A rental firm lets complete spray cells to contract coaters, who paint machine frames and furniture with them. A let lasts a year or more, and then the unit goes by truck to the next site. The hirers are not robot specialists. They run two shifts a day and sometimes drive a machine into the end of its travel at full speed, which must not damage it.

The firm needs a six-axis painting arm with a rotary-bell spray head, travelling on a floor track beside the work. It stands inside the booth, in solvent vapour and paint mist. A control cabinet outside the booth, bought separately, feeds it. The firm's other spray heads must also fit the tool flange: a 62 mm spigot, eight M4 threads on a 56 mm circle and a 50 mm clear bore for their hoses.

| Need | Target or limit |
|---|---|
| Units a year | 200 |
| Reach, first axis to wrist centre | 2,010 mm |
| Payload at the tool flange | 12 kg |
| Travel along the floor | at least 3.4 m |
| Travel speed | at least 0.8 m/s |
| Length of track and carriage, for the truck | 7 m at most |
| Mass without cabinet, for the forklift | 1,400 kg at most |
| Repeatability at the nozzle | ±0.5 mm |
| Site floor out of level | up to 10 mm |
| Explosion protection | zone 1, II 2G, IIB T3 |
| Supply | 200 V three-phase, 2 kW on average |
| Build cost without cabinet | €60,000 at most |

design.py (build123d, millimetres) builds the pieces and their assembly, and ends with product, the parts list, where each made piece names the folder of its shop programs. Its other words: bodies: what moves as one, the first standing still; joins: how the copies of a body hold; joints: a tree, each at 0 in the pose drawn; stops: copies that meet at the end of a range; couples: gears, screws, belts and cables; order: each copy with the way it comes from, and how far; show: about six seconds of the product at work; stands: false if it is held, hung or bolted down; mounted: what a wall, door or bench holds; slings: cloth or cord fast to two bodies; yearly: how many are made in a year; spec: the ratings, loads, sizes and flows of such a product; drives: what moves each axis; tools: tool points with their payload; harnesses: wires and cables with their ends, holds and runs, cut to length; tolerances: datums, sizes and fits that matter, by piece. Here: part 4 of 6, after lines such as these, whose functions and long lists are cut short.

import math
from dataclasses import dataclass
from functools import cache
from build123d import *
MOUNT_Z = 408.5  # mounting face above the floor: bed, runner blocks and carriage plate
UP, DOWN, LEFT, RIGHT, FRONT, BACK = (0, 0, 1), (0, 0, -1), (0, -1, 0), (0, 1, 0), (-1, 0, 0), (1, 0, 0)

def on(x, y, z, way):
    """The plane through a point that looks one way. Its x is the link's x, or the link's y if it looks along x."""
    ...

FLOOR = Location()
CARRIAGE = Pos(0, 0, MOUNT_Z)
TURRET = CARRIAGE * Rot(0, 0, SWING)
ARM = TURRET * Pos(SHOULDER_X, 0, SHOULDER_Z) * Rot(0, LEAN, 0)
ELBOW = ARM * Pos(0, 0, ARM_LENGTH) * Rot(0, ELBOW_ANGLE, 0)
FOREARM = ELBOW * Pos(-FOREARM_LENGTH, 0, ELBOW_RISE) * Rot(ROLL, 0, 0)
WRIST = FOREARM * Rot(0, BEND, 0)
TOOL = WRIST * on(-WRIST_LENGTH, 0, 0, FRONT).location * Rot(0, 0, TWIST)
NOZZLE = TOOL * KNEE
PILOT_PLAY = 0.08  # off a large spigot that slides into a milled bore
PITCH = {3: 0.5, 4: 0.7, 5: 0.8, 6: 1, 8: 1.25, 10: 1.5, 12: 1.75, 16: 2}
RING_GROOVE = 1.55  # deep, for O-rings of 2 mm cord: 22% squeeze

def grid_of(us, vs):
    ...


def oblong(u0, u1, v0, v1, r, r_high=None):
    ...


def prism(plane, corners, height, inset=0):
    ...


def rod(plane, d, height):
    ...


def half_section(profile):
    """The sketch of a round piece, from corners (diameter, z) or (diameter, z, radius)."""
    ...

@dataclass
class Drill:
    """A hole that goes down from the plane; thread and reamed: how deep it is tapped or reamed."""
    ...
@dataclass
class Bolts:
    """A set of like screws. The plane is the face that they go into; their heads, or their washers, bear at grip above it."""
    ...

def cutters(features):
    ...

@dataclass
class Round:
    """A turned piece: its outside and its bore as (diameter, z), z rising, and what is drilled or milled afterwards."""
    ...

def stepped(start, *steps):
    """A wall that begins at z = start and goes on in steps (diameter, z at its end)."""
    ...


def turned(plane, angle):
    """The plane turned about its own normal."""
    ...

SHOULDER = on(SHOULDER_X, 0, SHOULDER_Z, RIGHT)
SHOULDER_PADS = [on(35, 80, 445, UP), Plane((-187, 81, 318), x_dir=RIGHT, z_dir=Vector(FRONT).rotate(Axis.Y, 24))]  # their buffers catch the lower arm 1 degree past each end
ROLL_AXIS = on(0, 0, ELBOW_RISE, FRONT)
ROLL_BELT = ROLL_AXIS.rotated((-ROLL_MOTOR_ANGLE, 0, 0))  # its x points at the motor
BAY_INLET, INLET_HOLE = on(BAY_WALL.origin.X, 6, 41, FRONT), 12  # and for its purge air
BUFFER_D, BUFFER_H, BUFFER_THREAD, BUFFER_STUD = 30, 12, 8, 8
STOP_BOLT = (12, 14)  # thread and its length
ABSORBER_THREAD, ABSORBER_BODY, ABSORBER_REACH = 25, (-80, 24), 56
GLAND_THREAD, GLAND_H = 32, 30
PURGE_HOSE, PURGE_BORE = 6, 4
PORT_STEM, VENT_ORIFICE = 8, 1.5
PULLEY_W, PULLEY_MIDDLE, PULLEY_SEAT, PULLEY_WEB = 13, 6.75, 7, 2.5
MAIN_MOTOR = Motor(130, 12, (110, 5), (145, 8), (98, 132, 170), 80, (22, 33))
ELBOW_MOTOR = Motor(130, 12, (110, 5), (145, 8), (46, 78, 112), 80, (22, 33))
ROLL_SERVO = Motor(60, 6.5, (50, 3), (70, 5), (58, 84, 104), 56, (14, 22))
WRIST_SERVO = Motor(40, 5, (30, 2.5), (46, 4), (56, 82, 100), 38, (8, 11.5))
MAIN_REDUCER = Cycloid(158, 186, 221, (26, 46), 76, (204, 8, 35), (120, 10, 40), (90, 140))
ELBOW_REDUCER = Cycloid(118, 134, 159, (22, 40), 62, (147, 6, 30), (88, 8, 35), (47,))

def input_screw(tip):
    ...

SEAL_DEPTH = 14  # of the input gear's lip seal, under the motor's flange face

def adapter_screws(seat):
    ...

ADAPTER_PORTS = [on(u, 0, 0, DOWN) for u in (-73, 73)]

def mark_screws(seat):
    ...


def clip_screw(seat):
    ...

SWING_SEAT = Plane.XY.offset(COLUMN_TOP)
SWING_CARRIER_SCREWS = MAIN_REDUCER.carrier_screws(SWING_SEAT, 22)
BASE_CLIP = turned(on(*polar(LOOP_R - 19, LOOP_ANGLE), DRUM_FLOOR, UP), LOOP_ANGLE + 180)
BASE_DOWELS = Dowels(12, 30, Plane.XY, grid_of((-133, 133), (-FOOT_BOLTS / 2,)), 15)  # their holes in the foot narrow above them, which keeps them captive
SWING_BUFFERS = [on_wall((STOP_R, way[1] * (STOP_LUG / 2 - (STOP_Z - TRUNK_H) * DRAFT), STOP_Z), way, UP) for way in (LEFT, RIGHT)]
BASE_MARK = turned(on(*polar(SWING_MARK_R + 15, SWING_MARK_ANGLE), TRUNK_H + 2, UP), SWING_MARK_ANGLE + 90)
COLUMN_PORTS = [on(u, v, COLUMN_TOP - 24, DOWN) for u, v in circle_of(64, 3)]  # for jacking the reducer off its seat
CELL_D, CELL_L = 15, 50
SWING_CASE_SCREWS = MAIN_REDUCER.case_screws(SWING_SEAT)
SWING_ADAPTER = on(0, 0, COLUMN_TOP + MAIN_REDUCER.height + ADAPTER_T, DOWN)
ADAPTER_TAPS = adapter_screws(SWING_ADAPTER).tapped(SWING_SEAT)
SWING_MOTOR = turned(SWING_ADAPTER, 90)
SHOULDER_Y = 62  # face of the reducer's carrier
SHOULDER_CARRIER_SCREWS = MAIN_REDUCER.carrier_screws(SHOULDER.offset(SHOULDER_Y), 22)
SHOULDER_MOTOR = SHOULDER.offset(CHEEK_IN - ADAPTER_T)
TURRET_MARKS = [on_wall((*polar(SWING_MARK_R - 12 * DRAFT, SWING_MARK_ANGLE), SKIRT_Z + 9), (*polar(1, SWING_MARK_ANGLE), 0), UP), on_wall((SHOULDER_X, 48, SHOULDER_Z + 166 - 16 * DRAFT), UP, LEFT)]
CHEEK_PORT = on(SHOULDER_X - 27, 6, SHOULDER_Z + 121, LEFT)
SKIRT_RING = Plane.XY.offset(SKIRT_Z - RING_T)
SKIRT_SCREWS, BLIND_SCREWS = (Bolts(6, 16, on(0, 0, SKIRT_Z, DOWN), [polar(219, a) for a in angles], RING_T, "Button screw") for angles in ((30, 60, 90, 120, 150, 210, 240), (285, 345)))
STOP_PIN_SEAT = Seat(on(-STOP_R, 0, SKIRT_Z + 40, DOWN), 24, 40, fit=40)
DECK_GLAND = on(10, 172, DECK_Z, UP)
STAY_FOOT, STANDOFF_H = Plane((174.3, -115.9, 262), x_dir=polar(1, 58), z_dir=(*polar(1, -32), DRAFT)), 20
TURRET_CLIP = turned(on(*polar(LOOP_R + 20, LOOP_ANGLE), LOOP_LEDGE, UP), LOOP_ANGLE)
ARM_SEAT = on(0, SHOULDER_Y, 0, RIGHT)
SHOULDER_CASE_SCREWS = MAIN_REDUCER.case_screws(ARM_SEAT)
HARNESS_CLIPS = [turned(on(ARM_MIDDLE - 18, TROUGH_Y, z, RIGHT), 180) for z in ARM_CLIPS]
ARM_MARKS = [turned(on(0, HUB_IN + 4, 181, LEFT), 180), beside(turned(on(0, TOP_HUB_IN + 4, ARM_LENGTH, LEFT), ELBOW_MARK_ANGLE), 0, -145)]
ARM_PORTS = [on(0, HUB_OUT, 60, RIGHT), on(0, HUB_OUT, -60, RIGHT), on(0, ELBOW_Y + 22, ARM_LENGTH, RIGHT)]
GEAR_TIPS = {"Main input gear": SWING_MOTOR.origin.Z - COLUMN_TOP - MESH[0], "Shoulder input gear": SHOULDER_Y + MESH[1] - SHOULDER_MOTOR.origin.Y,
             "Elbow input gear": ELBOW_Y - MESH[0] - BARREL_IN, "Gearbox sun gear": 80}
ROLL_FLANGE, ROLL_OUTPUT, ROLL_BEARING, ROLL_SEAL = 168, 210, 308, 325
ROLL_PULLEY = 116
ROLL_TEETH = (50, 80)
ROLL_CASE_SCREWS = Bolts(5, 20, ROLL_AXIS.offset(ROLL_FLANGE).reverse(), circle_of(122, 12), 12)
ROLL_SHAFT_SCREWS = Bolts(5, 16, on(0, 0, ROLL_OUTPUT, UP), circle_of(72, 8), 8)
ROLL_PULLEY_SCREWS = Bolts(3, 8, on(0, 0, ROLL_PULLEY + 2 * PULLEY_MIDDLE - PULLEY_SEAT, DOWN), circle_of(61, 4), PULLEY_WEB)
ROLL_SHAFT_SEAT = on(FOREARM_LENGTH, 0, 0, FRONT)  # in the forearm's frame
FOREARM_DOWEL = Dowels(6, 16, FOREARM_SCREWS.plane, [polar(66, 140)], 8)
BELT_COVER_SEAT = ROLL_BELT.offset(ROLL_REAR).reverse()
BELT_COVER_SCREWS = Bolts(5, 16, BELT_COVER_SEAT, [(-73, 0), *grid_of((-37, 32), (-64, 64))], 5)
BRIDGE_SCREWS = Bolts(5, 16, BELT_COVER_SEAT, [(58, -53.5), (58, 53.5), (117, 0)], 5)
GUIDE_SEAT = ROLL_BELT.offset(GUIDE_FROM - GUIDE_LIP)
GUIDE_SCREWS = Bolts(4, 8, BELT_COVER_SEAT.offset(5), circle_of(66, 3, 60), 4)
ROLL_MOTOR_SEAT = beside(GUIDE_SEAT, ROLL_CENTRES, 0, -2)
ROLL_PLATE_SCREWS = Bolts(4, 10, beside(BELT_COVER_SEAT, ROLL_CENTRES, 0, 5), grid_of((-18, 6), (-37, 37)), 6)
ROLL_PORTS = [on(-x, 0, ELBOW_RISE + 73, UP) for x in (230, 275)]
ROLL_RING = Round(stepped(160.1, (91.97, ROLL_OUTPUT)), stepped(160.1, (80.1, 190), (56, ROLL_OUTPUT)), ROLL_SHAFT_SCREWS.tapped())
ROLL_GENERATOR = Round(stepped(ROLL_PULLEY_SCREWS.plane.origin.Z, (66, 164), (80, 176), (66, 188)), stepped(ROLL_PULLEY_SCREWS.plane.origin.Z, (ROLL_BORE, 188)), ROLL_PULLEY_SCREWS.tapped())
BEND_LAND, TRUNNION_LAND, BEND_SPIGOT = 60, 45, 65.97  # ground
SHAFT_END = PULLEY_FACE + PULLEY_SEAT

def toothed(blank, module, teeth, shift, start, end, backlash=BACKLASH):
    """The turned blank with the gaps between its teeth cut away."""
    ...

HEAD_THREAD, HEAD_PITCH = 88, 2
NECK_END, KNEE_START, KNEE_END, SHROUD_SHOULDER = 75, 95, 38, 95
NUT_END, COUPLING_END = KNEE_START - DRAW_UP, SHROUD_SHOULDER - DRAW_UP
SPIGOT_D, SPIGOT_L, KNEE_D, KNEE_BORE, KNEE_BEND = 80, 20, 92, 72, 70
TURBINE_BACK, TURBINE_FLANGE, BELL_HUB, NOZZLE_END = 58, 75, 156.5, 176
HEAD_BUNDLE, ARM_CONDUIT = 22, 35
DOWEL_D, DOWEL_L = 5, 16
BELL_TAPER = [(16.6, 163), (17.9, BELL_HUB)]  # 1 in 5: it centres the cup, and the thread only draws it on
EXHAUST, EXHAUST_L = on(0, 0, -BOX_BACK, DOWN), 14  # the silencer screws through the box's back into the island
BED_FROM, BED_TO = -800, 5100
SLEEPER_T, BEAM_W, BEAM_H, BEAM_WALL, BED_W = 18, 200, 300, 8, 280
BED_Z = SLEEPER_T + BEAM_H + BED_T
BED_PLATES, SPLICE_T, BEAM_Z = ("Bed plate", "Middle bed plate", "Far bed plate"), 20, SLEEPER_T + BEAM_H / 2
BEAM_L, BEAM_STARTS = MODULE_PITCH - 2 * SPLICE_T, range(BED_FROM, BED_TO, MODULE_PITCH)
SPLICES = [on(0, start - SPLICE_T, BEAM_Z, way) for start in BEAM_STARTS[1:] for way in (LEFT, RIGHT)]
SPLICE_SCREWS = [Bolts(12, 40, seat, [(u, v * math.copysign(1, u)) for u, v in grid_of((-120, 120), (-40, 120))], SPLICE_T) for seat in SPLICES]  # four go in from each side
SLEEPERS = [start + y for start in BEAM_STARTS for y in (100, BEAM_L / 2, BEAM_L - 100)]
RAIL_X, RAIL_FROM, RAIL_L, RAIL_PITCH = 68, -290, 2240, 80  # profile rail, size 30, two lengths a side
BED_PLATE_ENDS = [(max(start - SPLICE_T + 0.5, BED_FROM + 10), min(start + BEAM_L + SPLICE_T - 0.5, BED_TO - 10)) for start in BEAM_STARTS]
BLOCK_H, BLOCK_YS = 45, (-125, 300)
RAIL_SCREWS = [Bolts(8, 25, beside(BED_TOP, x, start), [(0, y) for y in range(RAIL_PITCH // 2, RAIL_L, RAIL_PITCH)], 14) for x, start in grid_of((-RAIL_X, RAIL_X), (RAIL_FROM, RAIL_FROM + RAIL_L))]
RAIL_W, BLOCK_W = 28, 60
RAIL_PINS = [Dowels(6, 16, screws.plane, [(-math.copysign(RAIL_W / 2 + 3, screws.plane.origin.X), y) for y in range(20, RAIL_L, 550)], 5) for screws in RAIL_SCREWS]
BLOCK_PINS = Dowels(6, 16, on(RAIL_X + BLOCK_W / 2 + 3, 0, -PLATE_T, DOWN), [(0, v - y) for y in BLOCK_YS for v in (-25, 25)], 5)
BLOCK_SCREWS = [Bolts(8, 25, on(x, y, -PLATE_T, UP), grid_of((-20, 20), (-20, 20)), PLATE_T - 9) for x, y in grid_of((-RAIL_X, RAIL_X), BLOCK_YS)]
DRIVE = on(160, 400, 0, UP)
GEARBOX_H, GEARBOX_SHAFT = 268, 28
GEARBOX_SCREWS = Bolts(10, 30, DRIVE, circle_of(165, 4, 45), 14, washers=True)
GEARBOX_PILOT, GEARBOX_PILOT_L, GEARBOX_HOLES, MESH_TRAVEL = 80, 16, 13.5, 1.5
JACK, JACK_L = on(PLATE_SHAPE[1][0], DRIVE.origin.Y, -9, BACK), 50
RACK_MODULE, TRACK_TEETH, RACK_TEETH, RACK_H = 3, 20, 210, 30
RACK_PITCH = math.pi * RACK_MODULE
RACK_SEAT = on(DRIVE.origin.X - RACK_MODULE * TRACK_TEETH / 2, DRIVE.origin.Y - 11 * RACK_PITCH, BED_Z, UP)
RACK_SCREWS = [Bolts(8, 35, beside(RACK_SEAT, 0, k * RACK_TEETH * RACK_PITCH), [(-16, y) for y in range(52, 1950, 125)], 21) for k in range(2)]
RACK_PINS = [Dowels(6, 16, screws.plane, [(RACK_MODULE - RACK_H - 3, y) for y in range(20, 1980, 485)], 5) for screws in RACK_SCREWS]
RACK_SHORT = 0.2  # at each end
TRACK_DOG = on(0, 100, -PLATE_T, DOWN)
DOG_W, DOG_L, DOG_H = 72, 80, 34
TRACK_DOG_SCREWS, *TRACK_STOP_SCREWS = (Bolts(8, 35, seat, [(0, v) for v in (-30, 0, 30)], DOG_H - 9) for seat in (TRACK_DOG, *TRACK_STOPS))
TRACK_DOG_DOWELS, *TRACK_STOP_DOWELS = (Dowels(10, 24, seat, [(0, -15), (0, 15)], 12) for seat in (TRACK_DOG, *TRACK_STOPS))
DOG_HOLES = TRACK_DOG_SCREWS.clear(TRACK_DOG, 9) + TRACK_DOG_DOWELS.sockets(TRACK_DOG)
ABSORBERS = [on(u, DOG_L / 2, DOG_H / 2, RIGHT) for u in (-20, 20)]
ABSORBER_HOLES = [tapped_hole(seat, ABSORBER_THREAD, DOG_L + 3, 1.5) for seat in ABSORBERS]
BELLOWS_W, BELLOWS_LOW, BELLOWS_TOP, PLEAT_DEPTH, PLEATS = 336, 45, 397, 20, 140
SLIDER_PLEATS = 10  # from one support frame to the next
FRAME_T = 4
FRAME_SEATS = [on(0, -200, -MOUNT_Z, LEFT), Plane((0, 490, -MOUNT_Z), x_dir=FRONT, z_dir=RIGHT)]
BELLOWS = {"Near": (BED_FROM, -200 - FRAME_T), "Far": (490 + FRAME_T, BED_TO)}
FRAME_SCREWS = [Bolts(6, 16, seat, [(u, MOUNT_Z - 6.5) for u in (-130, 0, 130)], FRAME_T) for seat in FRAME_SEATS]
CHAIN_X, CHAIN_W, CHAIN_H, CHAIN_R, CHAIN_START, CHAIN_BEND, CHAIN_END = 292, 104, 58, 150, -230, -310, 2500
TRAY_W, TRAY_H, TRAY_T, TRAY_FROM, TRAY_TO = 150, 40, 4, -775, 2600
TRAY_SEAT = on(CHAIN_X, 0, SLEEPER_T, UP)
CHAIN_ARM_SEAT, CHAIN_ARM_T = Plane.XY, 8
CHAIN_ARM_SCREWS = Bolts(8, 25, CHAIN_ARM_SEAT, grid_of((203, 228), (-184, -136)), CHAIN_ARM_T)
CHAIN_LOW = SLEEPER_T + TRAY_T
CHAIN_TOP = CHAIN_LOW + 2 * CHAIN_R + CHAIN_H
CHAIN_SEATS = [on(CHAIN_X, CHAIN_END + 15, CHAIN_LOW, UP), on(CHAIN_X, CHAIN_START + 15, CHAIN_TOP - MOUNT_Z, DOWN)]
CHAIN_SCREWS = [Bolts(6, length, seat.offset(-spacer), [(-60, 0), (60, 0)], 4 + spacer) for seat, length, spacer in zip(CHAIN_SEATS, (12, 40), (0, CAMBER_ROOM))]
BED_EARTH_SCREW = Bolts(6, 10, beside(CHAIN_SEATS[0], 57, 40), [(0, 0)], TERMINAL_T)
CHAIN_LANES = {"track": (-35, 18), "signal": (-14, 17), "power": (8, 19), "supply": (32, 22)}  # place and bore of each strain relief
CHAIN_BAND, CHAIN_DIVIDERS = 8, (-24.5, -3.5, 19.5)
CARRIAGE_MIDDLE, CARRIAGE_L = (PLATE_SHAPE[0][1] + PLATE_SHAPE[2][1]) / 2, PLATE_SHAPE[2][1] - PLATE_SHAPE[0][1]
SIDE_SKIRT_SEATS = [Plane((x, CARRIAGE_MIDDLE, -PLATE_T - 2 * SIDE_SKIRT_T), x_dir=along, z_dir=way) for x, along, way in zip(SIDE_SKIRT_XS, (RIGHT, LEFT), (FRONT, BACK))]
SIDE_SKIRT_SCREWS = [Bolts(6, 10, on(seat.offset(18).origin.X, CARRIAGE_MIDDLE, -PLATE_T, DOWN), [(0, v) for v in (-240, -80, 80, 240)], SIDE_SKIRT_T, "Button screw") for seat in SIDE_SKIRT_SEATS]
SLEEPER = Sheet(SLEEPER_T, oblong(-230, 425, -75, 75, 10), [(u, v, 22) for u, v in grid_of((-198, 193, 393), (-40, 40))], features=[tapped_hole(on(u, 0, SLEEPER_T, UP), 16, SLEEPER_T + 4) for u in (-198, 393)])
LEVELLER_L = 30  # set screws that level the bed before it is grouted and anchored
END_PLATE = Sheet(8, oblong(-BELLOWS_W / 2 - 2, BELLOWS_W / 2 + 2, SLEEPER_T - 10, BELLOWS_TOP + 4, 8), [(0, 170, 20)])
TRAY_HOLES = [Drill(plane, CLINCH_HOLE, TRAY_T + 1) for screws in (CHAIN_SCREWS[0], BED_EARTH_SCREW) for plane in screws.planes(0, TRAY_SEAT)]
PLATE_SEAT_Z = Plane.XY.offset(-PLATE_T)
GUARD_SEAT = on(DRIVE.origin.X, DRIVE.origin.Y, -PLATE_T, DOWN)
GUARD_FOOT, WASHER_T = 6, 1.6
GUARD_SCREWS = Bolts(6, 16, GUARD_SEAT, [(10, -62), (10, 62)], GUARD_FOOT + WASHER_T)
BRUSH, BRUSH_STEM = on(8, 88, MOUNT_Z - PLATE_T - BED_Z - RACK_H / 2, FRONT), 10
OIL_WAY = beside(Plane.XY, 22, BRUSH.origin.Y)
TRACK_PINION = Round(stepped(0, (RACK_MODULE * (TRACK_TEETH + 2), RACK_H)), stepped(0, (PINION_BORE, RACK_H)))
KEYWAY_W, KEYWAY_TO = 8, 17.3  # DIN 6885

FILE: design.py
def make_track_dog():
    with BuildPart() as dog:
        Box(DOG_W, DOG_L, DOG_H, align=(Align.CENTER, Align.CENTER, Align.MIN))
        add(cutters(DOG_HOLES), mode=Mode.SUBTRACT)
    return dog.part


def make_track_stop():
    with BuildPart() as stop:
        add(make_track_dog())
        add(cutters(ABSORBER_HOLES), mode=Mode.SUBTRACT)
    return stop.part


def make_pinion_guard():
    """A cup under the carriage, open toward the rack, with a wing along it each way and a post for the brush"""
    u, v, w = BRUSH.origin
    with BuildPart() as guard:
        add(prism(Plane.XY, [(-17, -85, 0), (-13, -85, 0), (-13, -41, 3), (41, -41, 30), (41, 41, 30), (-13, 41, 3), (-13, v - 16, 0), (-17, v - 16, 0)], 51))
        add(prism(Plane.XY, oblong(-15, 24, -74, v, 1), GUARD_FOOT))
        add(prism(Plane.XY, oblong(u, u + 22, v - 12, v + 12, 3), w + 12))
        add([rod(OIL_WAY, 5, w + 2), rod(BRUSH.reverse(), BRUSH_STEM + 0.2, 16)], mode=Mode.SUBTRACT)
        add(prism(Plane.XY, [(-18, -37, 0), (37, -37, 26), (37, 37, 26), (-18, 37, 0)], 47), mode=Mode.SUBTRACT)
        add(cutters(GUARD_SCREWS.clear(GUARD_SEAT)), mode=Mode.SUBTRACT)
    return guard.part


def make_rack_brush():
    """Its bristles reach into the tooth gaps, but are drawn as one solid up to the tips"""
    reach = DRIVE.origin.X + BRUSH.origin.X - RACK_SEAT.origin.X - RACK_MODULE - 0.2
    return Round(stepped(-10, (BRUSH_STEM, 0), (27, 10), (25, reach)), stepped(-10, (4, reach))).part()


def make_lubricator():
    with BuildPart() as lubricator:
        with BuildSketch():
            RegularPolygon(8.5, 6, major_radius=False)
        extrude(amount=10)
        revolve(half_section([(0, -8), (10, -8), (10, 10), (18, 10), (18, 16), (52, 24, 3), (52, 58, 4), (0, 58)]), Axis.Z)
    return lubricator.part


def make_lock_nut():
    """ISO 4035, M8."""
    with BuildPart() as nut:
        with BuildSketch():
            RegularPolygon(6.5, 6, major_radius=False)
            Circle(4, mode=Mode.SUBTRACT)
        extrude(amount=4)
    return nut.part


def make_track_pinion():
    with BuildPart() as pinion:
        add(toothed(TRACK_PINION, RACK_MODULE, TRACK_TEETH, 0, 0, RACK_H))
        add(prism(Plane.XY, oblong(0, KEYWAY_TO, -KEYWAY_W / 2, KEYWAY_W / 2, 0), RACK_H), mode=Mode.SUBTRACT)
    return pinion.part


def rail_section(play=0):
    side = RAIL_W / 2
    half = [(side, -play), (side, 12), (10.3, 15), (10.3, 17.5), (side, 21), (side, 24.7), (12.7, 26 + play)]
    return [(u + play, v, 0) for u, v in half] + [(-u - play, v, 0) for u, v in half[::-1]]


def make_rail():
    with BuildPart() as rail:
        add(prism(on(0, RAIL_L, 0, LEFT), rail_section(), RAIL_L))
        add(cutters(RAIL_SCREWS[0].clear(RAIL_SCREWS[0].plane, 12)), mode=Mode.SUBTRACT)
    return rail.part


BLOCK_TAPS = BLOCK_SCREWS[0].tapped(BLOCK_SCREWS[0].plane.offset(-BLOCK_H))


def make_runner_block():
    with BuildPart() as block:
        add(prism(on(0, 35, 0, LEFT), oblong(-BLOCK_W / 2, BLOCK_W / 2, 6, BLOCK_H, 1), 70))
        add(prism(on(0, 48.5, 0, LEFT), oblong(-29, 29, 6.5, BLOCK_H - 1, 3), 97))
        add(prism(on(0, 50, 0, LEFT), rail_section(0.04), 100), mode=Mode.SUBTRACT)
        add(cutters(BLOCK_TAPS), mode=Mode.SUBTRACT)
    return block.part


def make_rack():
    """The pitch line runs along y from the middle of a gap; the teeth point to +x."""
    slope, m = math.tan(math.radians(20)), RACK_MODULE
    flank = [(-1.25 * m, RACK_PITCH / 4 + 1.25 * m * slope - 0.04), (m, RACK_PITCH / 4 - m * slope - 0.04)]
    teeth = [(x, (k + 0.5) * RACK_PITCH + side * half, 0) for k in range(RACK_TEETH) for side in (-1, 1) for x, half in flank[::-side]]
    start, end = RACK_SHORT, RACK_TEETH * RACK_PITCH - RACK_SHORT
    with BuildPart() as rack:
        add(prism(Plane.XY, [(m - RACK_H, start, 0), (-1.25 * m, start, 0), *teeth, (-1.25 * m, end, 0), (m - RACK_H, end, 0)], RACK_H))
        add(cutters(RACK_SCREWS[0].clear(RACK_SEAT, 9)), mode=Mode.SUBTRACT)
    return rack.part


GEARBOX_TOP = turned(on(0, 0, GEARBOX_H, DOWN), 45)
GEARBOX_TAPS = MAIN_MOTOR.screws(GEARBOX_TOP, 25).tapped()
PINION_Z = BED_Z + 2 - MOUNT_Z


def make_gearbox_housing():
    with BuildPart() as housing:
        add(prism(Plane.XY, oblong(-72, 72, -72, 72, 12), GEARBOX_SCREWS.grip))
        add(Round(stepped(-GEARBOX_PILOT_L, (GEARBOX_PILOT - PILOT_PLAY, 0), (104, 110), (126, GEARBOX_H - 60))).part())
        add(prism(GEARBOX_TOP, oblong(-65, 65, -65, 65, 13), 64))
        revolve(half_section([(0, -GEARBOX_PILOT_L), *stepped(-GEARBOX_PILOT_L, (40.1, 130), (100, 204), (40, GEARBOX_H - 6), (110, GEARBOX_H)), (0, GEARBOX_H)]), Axis.Z, mode=Mode.SUBTRACT)
        add(cutters([Drill(plane, GEARBOX_HOLES, GEARBOX_SCREWS.grip + 1) for plane in GEARBOX_SCREWS.planes(GEARBOX_SCREWS.grip, DRIVE)] + GEARBOX_TAPS), mode=Mode.SUBTRACT)
    return housing.part


def make_gearbox_shaft():
    with BuildPart() as shaft:
        add(Round(stepped(PINION_Z, (GEARBOX_SHAFT + 0.02, PINION_Z + RACK_H), (40, 130.1), (98, 202))).part())
        add(rod(Plane.XY.offset(178), 25, 24), mode=Mode.SUBTRACT)
        add(prism(Plane.XY.offset(PINION_Z + 2), oblong(0, KEYWAY_TO - 0.3, -KEYWAY_W / 2 + 0.01, KEYWAY_W / 2 - 0.01, 0), RACK_H - 4))
    return shaft.part


def make_bellows(start, end):
    """Pleated cover, open below; it runs along y from the origin. Its support frames slide on the bed plate, whose edges guide them"""
    def arch(y, inset):
        w, top = BELLOWS_W / 2 - inset, BELLOWS_TOP - inset
        half = [(w - 2, top - 2), (w - 2, BELLOWS_LOW), (w, BELLOWS_LOW), (w, top)]
        return Wire.make_polygon([(u, y, v) for u, v in half] + [(-u, y, v) for u, v in half[::-1]])

    w, clear = BELLOWS_W / 2 - 1, BED_Z + DOG_H + 2
    half = [(85, clear), (85, BED_Z), (95, BED_Z), (95, clear), (BED_W / 2 + 1, clear), (BED_W / 2 + 1, BED_Z - 30), (w, BED_Z - 30), (w, BELLOWS_TOP - 1)]
    slider = [(u, v, 0) for u, v in half] + [(-u, v, 0) for u, v in half[::-1]]
    with BuildPart() as bellows:
        add(Solid.make_loft([arch((end - start) * k / 2 / PLEATS, PLEAT_DEPTH * (k % 2)) for k in range(2 * PLEATS + 1)], ruled=True), clean=False)
        add([prism(on(0, (end - start) * k / PLEATS + 0.5, 0, LEFT), slider, 1) for k in range(SLIDER_PLEATS // 2, PLEATS, SLIDER_PLEATS)], clean=False)
    return bellows.part


def make_energy_chain():
    """Two side bands and their cross bars."""
    middle = Plane((CHAIN_X, CHAIN_BEND, (CHAIN_TOP + CHAIN_LOW) / 2), x_dir=LEFT, z_dir=FRONT)
    upper, lower = CHAIN_START - CHAIN_BEND, CHAIN_END - CHAIN_BEND
    links = [Pos(-s, CHAIN_R) for s in range(20, upper, 50)] + [Rot(0, 0, -a) * Pos(0, CHAIN_R) for a in range(10, 180, 20)] + [Pos(-s, -CHAIN_R) for s in range(40, lower, 50)]
    with BuildPart() as chain:
        with BuildSketch(middle.offset(-CHAIN_W / 2), middle.offset(CHAIN_W / 2 - CHAIN_BAND)):
            Circle(CHAIN_R + CHAIN_H / 2)
            Circle(CHAIN_R - CHAIN_H / 2, mode=Mode.SUBTRACT)
            split(bisect_by=Plane.YZ)
            for v, run in ((CHAIN_R, upper), (-CHAIN_R, lower)):
                with Locations((-run / 2, v)):
                    Rectangle(run, CHAIN_H)
        extrude(amount=CHAIN_BAND)
        with BuildSketch(middle):
            with Locations(links):
                with GridLocations(1, CHAIN_H - 7, 1, 2):
                    Rectangle(18, 5)
        extrude(amount=CHAIN_W / 2 - 6, both=True)
        with BuildSketch(*(middle.offset(-x - 1) for x in CHAIN_DIVIDERS)):
            with Locations(links):
                Rectangle(12, CHAIN_H - 10)
        extrude(amount=2)
    return chain.part


def make_chain_end():
    with BuildPart() as bracket:
        add([prism(Plane.XY, oblong(-CHAIN_W / 2, CHAIN_W / 2, -15, 15, 0), CHAIN_H), prism(Plane.XY, oblong(-68, 68, -12, 12, 4), CHAIN_SCREWS[0].grip)])
        add([*(rod(on(x, -15, CHAIN_H / 2, RIGHT), d, 30) for x, d in CHAIN_LANES.values()), *cutters(CHAIN_SCREWS[0].clear(CHAIN_SEATS[0]))], mode=Mode.SUBTRACT)
    return bracket.part


# ---------------------------------------------------------------- parts list
BLUE, YELLOW, CREAM, BLACK, GREY = "#1f55c4 paint", "#e9b424 paint", "#e8e6d6 paint", "black paint", "#8c9094 paint"
WHITE_POLYMER, BLACK_POLYMER, BRIGHT = "#f4f4f0 plastic", "black plastic", "ground steel"
IRON, CAST_ALLOY, ALLOY, MILD, ACETAL = "cast iron", "aluminium A356", "aluminium 6061-T6", "mild steel S235", "acetal (POM)"
PIECES = {}


def made(material, finish, *names, **more):
    PIECES.update({name: {"folder": name.lower().replace(" ", "_"), "material": material, "finish": finish, **more} for name in names})


def bought(title, material, finish, grams, **more):
    """The parts of one unit as it is sold, each with its mass."""
    PIECES.update({name: {"bought": title, "material": material, "finish": finish, "grams": mass, **more} for name, mass in grams.items()})


def thread(d, pitch, start, end, male=False):
    return {"male": male, "d": d, "pitch": pitch, "from": [0, 0, start], "to": [0, 0, end]}


def threads_of(holes):
    return [{"male": False, "d": h.d, "pitch": h.pitch, "from": list(h.plane.origin), "to": list(h.plane.offset(-h.thread).origin)} for h in holes]


made(IRON, BLUE, "Base", "Turret")
made(CAST_ALLOY, BLUE, "Lower arm", "Elbow housing", "Forearm", "Left cover", "Right cover", "Wrist body", "Battery box")
made(MILD, BLUE, "Battery lid", "Port plate", "Labyrinth ring", "Deck cover", "Deck insert", "Connector plate", "User plate", "Roll motor plate", "Valve box bracket")
made(ALLOY, BLUE, "Motor adapter", "Arm cover", "Hub cap", "Neck cover", "Beam cover", "Belt cover", "Roll motor bridge", "Flange housing")
made("steel C45", BLUE, "Roll shaft")
made("PA12", BLUE, "Lead hood")
made(MILD, YELLOW, "Lifting bracket")
made(CAST_ALLOY, CREAM, "Valve box")
made(ALLOY, CREAM, "Valve box lid")
made("rubber FKM", "black rubber", "Wall seal")
made(MILD, "dark grey paint", "Sleeper", "Bed beam", "Splice flange", *BED_PLATES, "End plate", "Chain tray", "Carriage plate", "Bellows frame", "Chain arm", "Side skirt", "Conduit stay")
made("aluminium 5052-H32", "aluminium", "Loop tray")
made(MILD, "zinc steel", "Wrist motor plate", "Bearing retainer", "Track dog", "Track stop")
made("PA12", BLACK_POLYMER, "Pinion guard")
made("stainless steel 304", "stainless steel", "Zero mark", "Guide tube")
made("steel C45", BRIGHT, "Bend housing", "Bend shaft", "Trunnion", "Tool flange", "Layshaft sleeve", "Eccentric ring")
made("alloy steel 42CrMo4", BRIGHT, "Track pinion", "Stop pin")
made("case-hardening steel 16MnCr5", BRIGHT, "Ring gear", "Pinion shaft")
made("aluminium 7075-T6", "aluminium", "Bearing support", "Bell cup")
made(ACETAL, WHITE_POLYMER, "Guide collar", "Guide bush", "Air shroud")
made(ALLOY, "#f4f4f0 paint", "Head adapter")
made(ALLOY, "aluminium", "Thread ring", "Chain spacer")
made(ACETAL, BLACK_POLYMER, "Union nut", "Coupling ring")
made("PA12", WHITE_POLYMER, "Head knee")
made("FR4", "green plastic", "Battery board")

SERVO_PARTS = ("stator", "brake", "encoder", "rotor")
PURGED_CASE = ", in a pressurised case for zone 1, Ex pxb ib IIB T3, with purge inlet and outlet and screw-locked Ex plugs"
for size, rating, masses in (("Main", "1.5 kW 9.6 N m at 12.5 A, 4500 rpm at most", (4600, 1500, 350, 1750)), ("Elbow", "850 W 4.1 N m, 4500 rpm at most", (2700, 1300, 330, 900)), ("Roll", "200 W 0.64 N m, 6000 rpm at most", (680, 380, 90, 250)), ("Wrist", "150 W 0.48 N m, 6000 rpm at most", (400, 190, 50, 130))):
    bought(f"AC servo motor 200 V {rating}, 24 V brake, safety-rated absolute encoder with Ex ib back-up input{'' if size == 'Wrist' else PURGED_CASE}", "steel", BLACK, {f"{size} {part}": mass for part, mass in zip(SERVO_PARTS, masses)})
bought("cycloidal reducer 121:1, size 125, 1225 N m, with sealed main bearing", "steel", "steel", {"Main reducer case": 8700, "Main reducer carrier": 4100, "Main input gear": 270, "Shoulder input gear": 295})
bought("cycloidal reducer 121:1, size 42, 412 N m, with sealed main bearing", "steel", "steel", {"Elbow reducer case": 3850, "Elbow reducer carrier": 2200, "Elbow input gear": 290})
bought("hollow strain wave reducer 50:1, bore 55, with crossed roller bearing", "steel", "steel", {"Roll reducer case": 1500, "Roll reducer output": 900, "Roll wave generator": 550})
bought("strain wave reducer set 80:1, size 17, 22 N m, short cup with its boss drilled to order", "steel", "steel", {"Circular spline": 70, "Flexspline": 30, "Wave generator": 60})
bought("planetary gearbox 10:1, 140 flange, 28 mm keyed shaft", "steel", BLACK, {"Gearbox housing": 11500, "Gearbox shaft": 3600, "Gearbox sun gear": 270})
bought("case-hardened and lapped bevel gear set 16:32, module 1", "steel", BRIGHT, {"Bevel gear": 28})
bought("case-hardened and lapped bevel pinion shaft 16 teeth, module 1", "steel", BRIGHT, {"Bevel pinion": 15})
for teeth, mass in ((20, 7), (30, 18), (50, 52), (60, 78), (80, 62)):
    bought(f"timing pulley HTD 3M, {teeth} teeth, 9 wide, flanged", "aluminium", "aluminium", {f"Pulley {teeth}": mass})
for joint, length in (("Roll", 354), ("Bend", 603), ("Twist", 729)):
    bought(f"timing belt HTD {length}-3M-9", "rubber", "black rubber", {f"{joint} belt": round(length / 45)})
# The bearings beside the wrist's belts have contact seals, which keep the grease off them
bought("deep groove ball bearing 688-2RS/C3, 8 x 16 x 5", "bearing steel", BRIGHT, {"Bearing 688 outer": 2.8, "Bearing 688 inner": 1.2})
bought("deep groove ball bearing 698-2RS/C3, 8 x 19 x 6", "bearing steel", BRIGHT, {"Bearing 698 outer": 5.2, "Bearing 698 inner": 2.1})
THIN_BEARINGS = {6820: (100, 125, 13), 6810: (50, 65, 7), 6809: (45, 58, 7)}
for (size, (bore, d, width)), mass, seals in zip(THIN_BEARINGS.items(), (310, 52, 40), ("", "", ", sealed 2RS")):
    bought(f"thin section bearing {bore} x {d} x {width}, radial, clearance C3{seals}", "bearing steel", BRIGHT, {f"Bearing {size} {ring}": round(share * mass) for ring, share in (("outer", 0.46), ("inner", 0.4), ("balls", 0.14))})
bought("cross-roller ring bearing RB6013, 60 x 90 x 13", "bearing steel", BRIGHT, {"Bearing RB6013 outer": 173, "Bearing RB6013 inner": 127})
bought("drawn cup needle bearing HK0910, 9 x 13 x 10", "bearing steel", BRIGHT, {"Needle cup": 2.2, "Needles": 1.8})
SEALS = {"Input": (35, 52, 7), "Roll": (105, 130, 8), "Bend": (BEND_LAND, 70, 4), "Trunnion": (TRUNNION_LAND, 55, 4), "Rear flange": (55, 65, 5), "Front flange": (64, 74, 6)}
for joint, (shaft, d, width) in SEALS.items():
    bought(f"rotary shaft seal {shaft} x {d} x {width}, type A, FKM", "rubber", "black rubber", {f"{joint} seal": round((d * d - shaft * shaft) * width / 600)})
PIECES.update({f"O-ring {bore}": {"bought": f"ORING {bore}x2"} for bore in (47, 49, 76, 90, 131, 140, 155, 183)})
PIECES.update({"Set screw": {"bought": "ISO4026 M3x3"}, "Washer M10": {"bought": "ISO7089 M10"}, "Levelling screw": {"bought": f"ISO4026 M16x{LEVELLER_L}"}, "Clinch nut": {"bought": "CLINCH M6"}, "Dowel": {"bought": f"ISO2338 {DOWEL_D}x{DOWEL_L}"}})
bought("wide washer DIN 9021, 6.4 x 18 x 1.6", "steel", "zinc steel", {"Washer": 2.8})
bought("thick washer 8.4 x 18 x 3, hardened to 45 HRC", "steel", "blackened steel", {"Washer M8": 4.7})
bought("laminated shim ring 53 x 57.8 x 1, in leaves of 0.025", "stainless steel", "stainless steel", {"Shim": 2})
bought("slit rubber grommet for a 30 mm hole, 30 x 24, 2 mm panel", "rubber", "black rubber", {"Grommet": 4.2}, flexible=True)
bought("stop bolt M12 x 14, class 12.9, head cased in polyurethane", "steel", "black rubber", {"Stop bolt": 45}, threads=[thread(STOP_BOLT[0], PITCH[STOP_BOLT[0]], 0, -STOP_BOLT[1], True)])
bought("shock absorber M25 x 1.5, 23 stroke, 210 J", "steel", "blackened steel", {"Shock absorber": 300}, threads=[thread(ABSORBER_THREAD, 1.5, 0, ABSORBER_BODY[0], True)])
bought("end cover seal 20 x 4, NBR", "rubber", "black rubber", {"End cover": 2.5})
bought("screw plug DIN 908 M10 x 1", "steel", "zinc steel", {"Screw plug": 7}, threads=[thread(10, 1, 0, -8, True)])
bought("screw plug DIN 908 M20 x 1.5", "steel", "zinc steel", {"Blanking plug": 30}, threads=[thread(20, 1.5, 0, -8, True)])
bought("polyurethane buffer 30 x 12, M8 stud", "rubber", "black rubber", {"Buffer": 22}, threads=[thread(BUFFER_THREAD, PITCH[BUFFER_THREAD], 0, -BUFFER_STUD, True)])
bought("grease nipple DIN 71412 A, M10 x 1", "steel", "zinc steel", {"Grease nipple": 6}, threads=[thread(10, 1, 0, -5.5, True)])
bought("earth bar, 8 ways for 6 mm2", "brass", "brass", {"Earth bar": 45})
bought("slit sealing grommet for an 18 mm hole and a 12 mm bundle", "rubber", "black rubber", {"Bay seal": 2.5})
PORT_THREAD = [thread(10, 1, 0, -PORT_STEM, True)]
bought(f"vent plug M10 x 1 with a {VENT_ORIFICE} mm orifice and a sintered spark barrier", "stainless steel", "stainless steel", {"Purge vent": 7}, threads=PORT_THREAD)
bought("twin pressure switch, each channel closed from 6 to 20 mbar, gold contacts for Ex ib circuits, on a hollow screw M10 x 1", "stainless steel", "stainless steel", {"Pressure switch": 28}, threads=PORT_THREAD)
bought(f"bulkhead union M10 x 1 for {PURGE_HOSE} mm hose, push-in and barb", "brass", "brass", {"Purge union": 14}, threads=PORT_THREAD)
bought(f"grommet for a {INLET_HOLE} mm hole, with a barb for {PURGE_HOSE} mm hose", "rubber", "black rubber", {"Purge inlet": 1.7})
bought("panel socket M8, 4 pins with solder cups, M10 x 1 thread, for Ex ib circuits", "brass", "brass", {"Monitor socket": 10}, threads=PORT_THREAD)
bought("spacer stud M6 x 20, male and female", "steel", "zinc steel", {"Standoff": 13}, threads=[thread(6, 1, 0, -10, True), thread(6, 1, STANDOFF_H, STANDOFF_H - 10)])
MAIN_BUNDLE, ARM_BUNDLE, BEAM_BUNDLE, WRIST_BUNDLE = 22, 18, 13, 12
for d in (BEAM_BUNDLE, CELL_D, ARM_BUNDLE, MAIN_BUNDLE, ARM_CONDUIT):
    bought(f"cushioned loop clip for {d} mm, M6", "zinc steel", "black rubber", {f"P-clip {d}": round(0.75 * d)})
for d in (ARM_BUNDLE, HEAD_BUNDLE, ARM_CONDUIT):
    bought(f"split conduit gland M32 x 1.5 for {d} mm", "aluminium", "zinc steel", {f"Gland {d}": 70}, threads=[thread(GLAND_THREAD, 1.5, 0, -8, True)])
bought("heavy-duty connector set 10B for zone 1, Ex eb IIB T4, with potted backs, screw-secured locking levers and leading earth contact; power insert 9 x 40 A and 12 x 10 A, signal insert 42 x 10 A", "aluminium", GREY, {"Panel socket": 190, "Plug hood": 260})
bought("lithium battery pack 3.6 V 2 Ah, ER14505 with lead, plug and a potted 100 ohm limiting resistor, Ex ib IIB T4", "steel", "#7030a0 plastic", {"Battery": 19})
bought("air turbine motor for a rotary bell, on ceramic balls, 40000 rpm, 6 bar, with brake nozzle, fibre speed pickup and earthing brush", "aluminium", "aluminium", {"Turbine housing": 560, "Turbine rotor": 210})
bought("air-piloted triple needle valve for paint, dump and wash, stainless, 10 bar", "stainless steel", "stainless steel", {"Needle valve": 150}, threads=[thread(12, 1, TURBINE_BACK, TURBINE_BACK + 10, True)])
bought("valve island for zone 1, three proportional and four 3/2 solenoid valves 24 V 1 W and a fibre amplifier, encapsulated Ex mb IIB T4, with purge bleed and one gasketed exhaust port below",
       "aluminium", "aluminium", {"Valve island": 520}, threads=[thread(10, 1, 0, 9)])
bought("sintered exhaust silencer M10 x 1", "brass", "brass", {"Silencer": 16}, threads=[thread(10, 1, 0, -EXHAUST_L, True)])
bought("air-piloted paint pressure regulator on a three-line manifold, stainless, 0 to 4 bar", "stainless steel", "stainless steel", {"Paint regulator": 680})
bought("profile rail and carriage 30, standard, 2240 long, 38.7 kN", "bearing steel", BRIGHT, {"Rail": 10000, "Runner block": 880})
bought("rack module 3, 30 x 30, hardened", "steel", "blackened steel", {"Rack": 12100})
bought("round oiling brush 25 x 35, with a hollow 10 mm stem", "PA6", BLACK_POLYMER, {"Rack brush": 18})
bought("single-point lubricator 30 ml, gas-driven, for zone 1, M10 x 1", "PA6", WHITE_POLYMER, {"Lubricator": 90}, threads=[thread(10, 1, 0, -8, True)])
PIECES.update({"Jack screw": {"bought": f"ISO4026 M8x{JACK_L}"}, "Lock nut": {"bought": "ISO4035 M8"}})
bought("energy chain 58 x 104, bend radius 150, of dissipative polyamide", "PA6", BLACK_POLYMER, {"Energy chain": 6500, "Chain end": 170})
bought("pleated way cover, dissipative polyurethane-coated fabric on sliding frames of dissipative PVC, with an earth lead for an M6 screw", "fabric", "black rubber", {"Near bellows": 4600, "Far bellows": 4600})

for name, threads in {"Main reducer case": threads_of(ADAPTER_TAPS), "Main reducer carrier": threads_of(MAIN_REDUCER.carrier_taps()), "Elbow reducer carrier": threads_of(ELBOW_REDUCER.carrier_taps()),
                      "Roll reducer output": threads_of(ROLL_RING.features), "Roll wave generator": threads_of(ROLL_GENERATOR.features), "Gearbox housing": threads_of(GEARBOX_TAPS),
                      "Runner block": threads_of(BLOCK_TAPS), "Bevel pinion": [thread(3, 0.5, SHAFT_END, SHAFT_END - 8)],
                      **{f"{size} rotor": threads_of([motor.end_tap()]) for size, motor in (("Main", MAIN_MOTOR), ("Elbow", ELBOW_MOTOR), ("Roll", ROLL_SERVO), ("Wrist", WRIST_SERVO))},
                      "Turbine housing": [thread(12, 1, TURBINE_BACK, TURBINE_BACK + 10)], "Turbine rotor": [thread(14, 1, BELL_TAPER[0][1], BELL_TAPER[0][1] + 5.5, True)],
                      "Union nut": [thread(HEAD_THREAD, HEAD_PITCH, NUT_END, NECK_END)], "Thread ring": [thread(HEAD_THREAD, HEAD_PITCH, 0, SPIGOT_L, True)],
                      "Coupling ring": [thread(HEAD_THREAD, HEAD_PITCH, KNEE_END, COUPLING_END)], "Air shroud": [thread(HEAD_THREAD, HEAD_PITCH, TURBINE_FLANGE, 91, True)]}.items():
    PIECES[name]["threads"] = threads

# ---------------------------------------------------------------- putting it together
PLACES, BODIES, JOINS = {}, {"track": []}, []
SCREW_FINISHES = {"Cap screw M16x45": "blackened steel", "Button screw M4x12": BLUE, "Button screw M5x12": BLUE}


@dataclass
class Link:
    """What moves as one, and the frame in which its pieces are placed."""

    body: str
    frame: Location

    def within(self, seat, body=None):
        return Link(body or self.body, self.frame * seat.location)

    def point(self, *at):
        return [round(c, 3) for c in (self.frame * Pos(*at)).position]

    def way(self, way):
        return [round(c, 8) for c in (self.frame * Pos(*way)).position - self.frame.position]

    def put(self, name, seat=Plane.XY):
        PLACES.setdefault(name, []).append(self.frame * seat.location)
        copy = f"{name}-{len(PLACES[name])}"
        BODIES.setdefault(self.body, []).append(copy)
        return copy

    def step(self, copies, way, travel):
        return {"put": copies, "from": self.way(way), "travel": travel}

    def fit(self, name, seat=Plane.XY, travel=40, way=None):
        """Places a piece and gives the step that brings it, down onto its seat unless another way is named."""
        return self.step([self.put(name, seat)], way or seat.z_dir, travel)

    def screw(self, *sets, travel=0):
        first = sets[0]
        name = f"{first.kind} M{first.d}x{first.length}"
        PIECES[name] = {"bought": f"{'ISO4762' if first.kind == 'Cap screw' else 'ISO7380'} M{first.d}x{first.length}"} | ({"finish": SCREW_FINISHES[name]} if name in SCREW_FINISHES else {})
        return self.step([self.put(name, plane) for screws in sets for plane in screws.planes(screws.head)], first.plane.z_dir, max(travel, first.length + 2))

    def washers(self, screws, travel=40):
        return self.step([self.put(f"Washer M{screws.d}", plane) for plane in screws.planes(screws.grip)], screws.plane.z_dir, travel)

    def screw_from_side(self, screws, reach):
        """Screws under an overhang come in toward the middle of their circle, then go down."""
        steps = ([self.washers(screws, 2)] if screws.washers else []) + [self.screw(screws)]
        return [{"put": [copy], "path": [self.way(screws.plane.z_dir * step["travel"]), self.way((plane.origin - screws.plane.origin).normalized() * reach)]}
                for step in steps for copy, plane in zip(step["put"], screws.planes(0))]

    def bolt(self, name, seat, screws, travel=40):
        return [self.fit(name, seat, travel, screws.plane.z_dir), self.screw(screws, travel=travel)]

    def clip(self, d, seat, travel=20):
        return self.bolt(f"P-clip {d}", seat, clip_screw(seat), travel)

    def mark(self, seat):
        return self.bolt("Zero mark", seat, mark_screws(seat), 10)

    def dowel(self, host, *sets):
        size = f"{sets[0].d}x{sets[0].length}"
        PIECES[f"Dowel {size}"] = {"bought": f"ISO2338 {size}"}
        pins = [self.put(f"Dowel {size}", plane) for dowels in sets for plane in dowels.planes(dowels.grip - dowels.length)]
        JOINS.extend([pin, host if isinstance(host, str) else host[k], "press"] for k, pin in enumerate(pins))
        return self.step(pins, sets[0].plane.z_dir, sets[0].length)

    def servo(self, size, seat, rotor):
        return [self.put(f"{size} {part}", seat) for part in SERVO_PARTS[:3]] + [self.within(seat, rotor).put(f"{size} rotor")]

    def geared_servo(self, size, gear, seat, rotor):
        """A large motor goes in with its input gear already screwed on."""
        steps = [self.step(self.servo(size, seat, rotor), seat.z_dir, 40), *self.within(seat, rotor).bolt(gear, Plane.XY, input_screw(GEAR_TIPS[gear]))]
        return [*built_aside(rotor.replace("rotor", "motor"), steps, self, -seat.z_dir, 110), self.screw(MAIN_MOTOR.screws(seat, 25), travel=180)]

    def pulley(self, teeth, face):
        return self.bolt(f"Pulley {teeth}", Plane.XY.offset(face), Bolts(3, 8, Plane.XY.offset(face + PULLEY_SEAT), [(0, 0)], PULLEY_WEB), 16)

    def pressed(self, name, seat, housing, way):
        step = self.fit(name, seat, 20, way)
        JOINS.append([step["put"][0], housing, "press"])
        return step

    def bearing(self, size, seat, housing, body, shaft, way, travel=20, join="press"):
        """The outer ring sits in a housing of this link, the inner one on a shaft of another body. A ring that slides into place has none named."""
        outer, inner = self.put(f"Bearing {size} outer", seat), self.within(seat, body).put(f"Bearing {size} inner")
        JOINS.extend(pair for pair in ([outer, housing, "press"], [inner, shaft, join]) if pair[1])
        return self.step([outer, inner, *([self.put(f"Bearing {size} balls", seat)] if size in THIN_BEARINGS else [])], way, travel)

    def o_ring(self, bore, seat):
        return {"put": [self.put(f"O-ring {bore}", seat)], "in_place": "opened"}

    def face_ring(self, bore, seat):
        return self.o_ring(bore, seat.offset(RING_GROOVE - 1))

    def belt(self, name, seat):
        return {"put": [self.put(name, seat)], "in_place": "threaded"}


def one_by_one(step):
    return [step | {"put": [copy]} for copy in step["put"]]


def built_aside(name, steps, link, way, travel):
    return [{"group": name, "steps": steps}, link.step([f"@{name}"], way, travel)]


track, carriage, turret, arm = Link("track", FLOOR), Link("carriage", CARRIAGE), Link("turret", TURRET), Link("arm", ARM)
elbow, forearm, wrist, flange, nozzle = Link("elbow", ELBOW), Link("forearm", FOREARM), Link("wrist", WRIST), Link("flange", TOOL), Link("flange", NOZZLE)


def module_steps(k, start):
    ends = [("End plate", on(0, BED_FROM, 0, LEFT)), *(("Splice flange", seat) for seat in SPLICES), ("End plate", on(0, BED_TO + END_PLATE.thickness, 0, LEFT))]
    steps = [track.step([track.put("Sleeper", on(0, y, 0, UP)) for y in SLEEPERS if start < y < start + BEAM_L], DOWN, 40),
             track.fit(*ends[2 * k], way=LEFT), track.fit(*ends[2 * k + 1], way=RIGHT), track.fit(BED_PLATES[k])]
    JOINS.extend([copy, f"Bed beam-{k + 1}", "weld"] for step in steps for copy in step["put"])
    return built_aside(f"bed module {k + 1}", [track.fit("Bed beam", on(0, start, BEAM_Z, UP)), *steps], track, RIGHT, 40)


def bed_pins(sets):
    """Each pin is pressed into the plate that it stands on."""
    ys = [plane.origin.Y for pins in sets for plane in pins.planes(0)]
    return track.dowel([f"{name}-1" for y in ys for name, (start, end) in zip(BED_PLATES, BED_PLATE_ENDS) if start < y < end], *sets)


def track_steps():
    JOINS.extend([f"Sleeper-{k + 1}", "Chain tray-1", "weld"] for k, y in enumerate(SLEEPERS) if y < TRAY_TO)
    JOINS.extend([["Track pinion-1", "Gearbox shaft-1", "press"], ["Rack brush-1", "Pinion guard-1", "glue"]])
    splices = [{"put": [copy], "path": [list(plane.z_dir * (screws.length + 2)), [plane.origin.X / 2, 0, 0]]} for screws in SPLICE_SCREWS for copy, plane in zip(track.screw(screws)["put"], screws.planes(0))]
    tray = [track.fit("Chain tray", TRAY_SEAT), *(track.within(TRAY_SEAT).pressed("Clinch nut", hole.plane.offset(-TRAY_T).reverse(), "Chain tray-1", DOWN) for hole in TRAY_HOLES)]
    steps = [*(step for module in enumerate(BEAM_STARTS) for step in module_steps(*module)), *splices, *built_aside("tray", tray, track, UP, 40), track.screw(BED_EARTH_SCREW),
             track.step([track.put("Levelling screw", on(hole.plane.origin.X, y, LEVELLER_L, UP)) for y in SLEEPERS for hole in SLEEPER.features], UP, 40),
             *map(bed_pins, (RAIL_PINS, RACK_PINS, TRACK_STOP_DOWELS))]
    for screws in RAIL_SCREWS:
        steps += track.bolt("Rail", screws.plane, screws)
    steps += [{"put": [carriage.put("Runner block", on(x, y, BED_Z - MOUNT_Z, UP))], "path": [[0, RAIL_FROM - 60 - y, 0], [0, 0, 100]]} for x, y in grid_of((-RAIL_X, RAIL_X), BLOCK_YS[::-1])]
    for screws in RACK_SCREWS:
        steps += track.bolt("Rack", screws.plane, screws)
    for screws in TRACK_STOP_SCREWS:
        steps += [*track.bolt("Track stop", screws.plane, screws), *(track.within(screws.plane).fit("Shock absorber", seat, 90) for seat in ABSORBERS)]
    slide = [carriage.fit("Carriage plate", PLATE_SEAT_Z), *(carriage.dowel("Carriage plate-1", pins) for pins in (BASE_DOWELS, BLOCK_PINS, TRACK_DOG_DOWELS)),
             *carriage.bolt("Track dog", TRACK_DOG, TRACK_DOG_SCREWS), carriage.fit("Pinion guard", GUARD_SEAT, 60), carriage.within(GUARD_SEAT).fit("Rack brush", BRUSH, 15),
             *(carriage.fit("Washer", seat) for seat in GUARD_SCREWS.planes(GUARD_FOOT)), carriage.screw(GUARD_SCREWS, travel=60), *carriage.bolt("Chain arm", CHAIN_ARM_SEAT, CHAIN_ARM_SCREWS)]
    chain = [track.put("Energy chain"), track.put("Chain end", CHAIN_SEATS[0]), carriage.put("Chain end", CHAIN_SEATS[1])]
    steps += [track.step(chain, UP, 60), track.screw(CHAIN_SCREWS[0], travel=70), *built_aside("carriage", slide, carriage, UP, 80), carriage.screw(*BLOCK_SCREWS),
              *(carriage.fit("Chain spacer", seat, 40, LEFT) for seat in CHAIN_SCREWS[1].planes(0)), carriage.screw(CHAIN_SCREWS[1], travel=70)]
    pinion, jack_tip = carriage.within(DRIVE, "track pinion"), DRIVE.origin.X + (GEARBOX_PILOT - PILOT_PLAY) / 2 - JACK.origin.X
    drive = [carriage.step([carriage.put("Gearbox housing", DRIVE), pinion.put("Gearbox shaft")], UP, 40), pinion.fit("Track pinion", Plane.XY.offset(PINION_Z), way=DOWN)]
    steps += [*built_aside("gearbox", drive, carriage, UP, 90), carriage.fit("Jack screw", JACK.offset(jack_tip + JACK_L), 60), carriage.fit("Lock nut", JACK, 20),
              carriage.washers(GEARBOX_SCREWS, 300), carriage.screw(GEARBOX_SCREWS, travel=300), *carriage.within(DRIVE).geared_servo("Main", "Gearbox sun gear", GEARBOX_TOP, "track rotor")]
    for seat, screws in zip(SIDE_SKIRT_SEATS, SIDE_SKIRT_SCREWS):
        steps += [carriage.fit("Side skirt", seat, CARRIAGE_L, RIGHT), carriage.screw(screws)]
    for offset, screws in zip((0, -CARRIAGE_L - FRAME_T), FRAME_SCREWS):
        steps += carriage.bolt("Bellows frame", FRAME_SEATS[0].offset(offset), screws, 200)
    # The bellows' end flaps hold by glued-on hook-and-loop tape, and peel off for service. The earth lead of each, left out here, goes under a screw of its frame
    JOINS.extend([f"{end} bellows-1", f"{plate}-{k + 1}", "glue"] for k, end in enumerate(BELLOWS) for plate in ("End plate", "Bellows frame"))
    return steps + [track.fit(f"{end} bellows", on(0, y, 0, UP), 400) for end, (y, _) in BELLOWS.items()]


def reducer(size, case, case_seat, carrier, carrier_seat):
    return [case.put(f"{size} reducer case", case_seat), carrier.put(f"{size} reducer carrier", carrier_seat)]


def adapter_steps(link, seat):
    adapter = link.fit("Motor adapter", seat)
    steps = [adapter, link.pressed("Input seal", seat.offset(SEAL_DEPTH - 7), adapter["put"][0], -seat.z_dir), link.o_ring(155, seat.offset(21))]
    return [*built_aside(adapter["put"][0].lower(), steps, link, -seat.z_dir, 40), link.screw(adapter_screws(seat)), *(link.within(seat).fit("Screw plug", port, 12) for port in ADAPTER_PORTS)]


def base_steps():
    steps = [carriage.fit("Base"), *(carriage.fit("Screw plug", port, 12) for port in COLUMN_PORTS), *(carriage.fit("Buffer", seat, 12) for seat in SWING_BUFFERS), *carriage.mark(BASE_MARK)]
    unit = [turret.step(reducer("Main", turret, SWING_SEAT, carriage, SWING_SEAT), UP, 40), turret.o_ring(183, SWING_SEAT.offset(MAIN_REDUCER.o_ring_z)), carriage.face_ring(90, SWING_SEAT),
            *adapter_steps(turret, SWING_ADAPTER), *turret.geared_servo("Main", "Main input gear", SWING_MOTOR, "swing rotor")]
    upper = [turret.fit("Turret"), turret.pressed("Stop pin", STOP_PIN_SEAT.plane, "Turret-1", DOWN) | {"travel": 50}, *built_aside("swing drive", unit, turret, DOWN, 300), turret.screw(SWING_CASE_SCREWS),
             turret.fit("Labyrinth ring", SKIRT_RING, 50, DOWN), turret.screw(SKIRT_SCREWS, BLIND_SCREWS), turret.fit(f"Gland {ARM_BUNDLE}", DECK_GLAND, 12), turret.fit("Screw plug", CHEEK_PORT, 12),
             *(turret.fit("Buffer", pad, 12) for pad in SHOULDER_PADS), *(step for seat in TURRET_MARKS for step in turret.mark(seat))]
    return steps + [*built_aside("turret", upper, turret, UP, 80), carriage.screw(SWING_CARRIER_SCREWS), *carriage.clip(MAIN_BUNDLE, BASE_CLIP, 290),
                    {"put": [turret.put(f"P-clip {MAIN_BUNDLE}", TURRET_CLIP)], "path": [[0, 0, 40], turret.way((14, 14, 0)), [0, 0, 80]]}, turret.screw(clip_screw(TURRET_CLIP), travel=120)]


def shoulder_steps():
    unit = [arm.step(reducer("Main", arm, ARM_SEAT, turret, SHOULDER.offset(SHOULDER_Y)), LEFT, 40), arm.o_ring(183, ARM_SEAT.offset(MAIN_REDUCER.o_ring_z)), turret.face_ring(140, SHOULDER.offset(SHOULDER_Y))]
    steps = [arm.fit("Lower arm"), *built_aside("shoulder reducer", unit, arm, LEFT, 90), arm.screw(SHOULDER_CASE_SCREWS), *(arm.fit("Screw plug", port, 12) for port in ARM_PORTS)]
    for mark, clip in zip(ARM_MARKS, HARNESS_CLIPS):
        steps += arm.mark(mark) + arm.clip(ARM_BUNDLE, clip, 40)
    return [*built_aside("lower arm", steps, arm, RIGHT, 140), turret.screw(SHOULDER_CARRIER_SCREWS), *adapter_steps(turret, SHOULDER_MOTOR),
            *turret.geared_servo("Main", "Shoulder input gear", SHOULDER_MOTOR, "shoulder rotor")]

def roll_steps():
    shaft, generator = forearm.within(ROLL_SHAFT_SEAT), elbow.within(ROLL_AXIS, "roll input")
    spindle = [elbow.bearing(6820, ROLL_AXIS.offset(ROLL_BEARING), "Elbow housing-1", "forearm", "Roll shaft-1", FRONT, 40, "glue"),
               elbow.pressed("Roll seal", ROLL_AXIS.offset(ROLL_SEAL + 8).reverse(), "Elbow housing-1", FRONT), shaft.fit("Roll shaft", travel=140), forearm.dowel("Roll shaft-1", FOREARM_DOWEL)]
    guide = [elbow.fit("Guide collar", GUIDE_SEAT), elbow.pressed("Guide tube", ROLL_AXIS, "Guide collar-1", FRONT)]
    motor = [elbow.fit("Roll motor plate", ROLL_MOTOR_SEAT), elbow.step(elbow.servo("Roll", ROLL_MOTOR_SEAT, "roll rotor"), BACK, 30), elbow.screw(ROLL_SERVO.screws(ROLL_MOTOR_SEAT, 12)),
             *elbow.within(ROLL_MOTOR_SEAT, "roll rotor").pulley(ROLL_TEETH[0], ROLL_SERVO.shaft[1] - PULLEY_SEAT)]
    return [elbow.step([elbow.put("Roll reducer case", ROLL_AXIS), shaft.put("Roll reducer output"), generator.put("Roll wave generator")], BACK, 110), elbow.screw(ROLL_CASE_SCREWS),
            *spindle, shaft.screw(ROLL_SHAFT_SCREWS), shaft.pressed("Guide bush", Plane.XY, "Roll shaft-1", UP) | {"travel": 150},
            *generator.bolt(f"Pulley {ROLL_TEETH[1]}", ROLL_PULLEY_SCREWS.plane.offset(-PULLEY_SEAT), ROLL_PULLEY_SCREWS),
            *elbow.bolt("Roll motor bridge", BELT_COVER_SEAT, BRIDGE_SCREWS), *built_aside("roll motor", motor, elbow, BACK, 40), elbow.belt("Roll belt", ROLL_BELT.offset(ROLL_PULLEY + PULLEY_MIDDLE)),
            elbow.screw(ROLL_PLATE_SCREWS), {"put": [elbow.put("Belt cover", BELT_COVER_SEAT)], "path": [elbow.way(BELT_COVER_SEAT.x_dir * -20), elbow.way(BELT_COVER_SEAT.z_dir * 30)]}, elbow.screw(BELT_COVER_SCREWS),
            *built_aside("guide", guide, elbow, BACK, 130), elbow.screw(GUIDE_SCREWS, travel=120), *(elbow.fit("Grease nipple", port, 12) for port in ROLL_PORTS)]
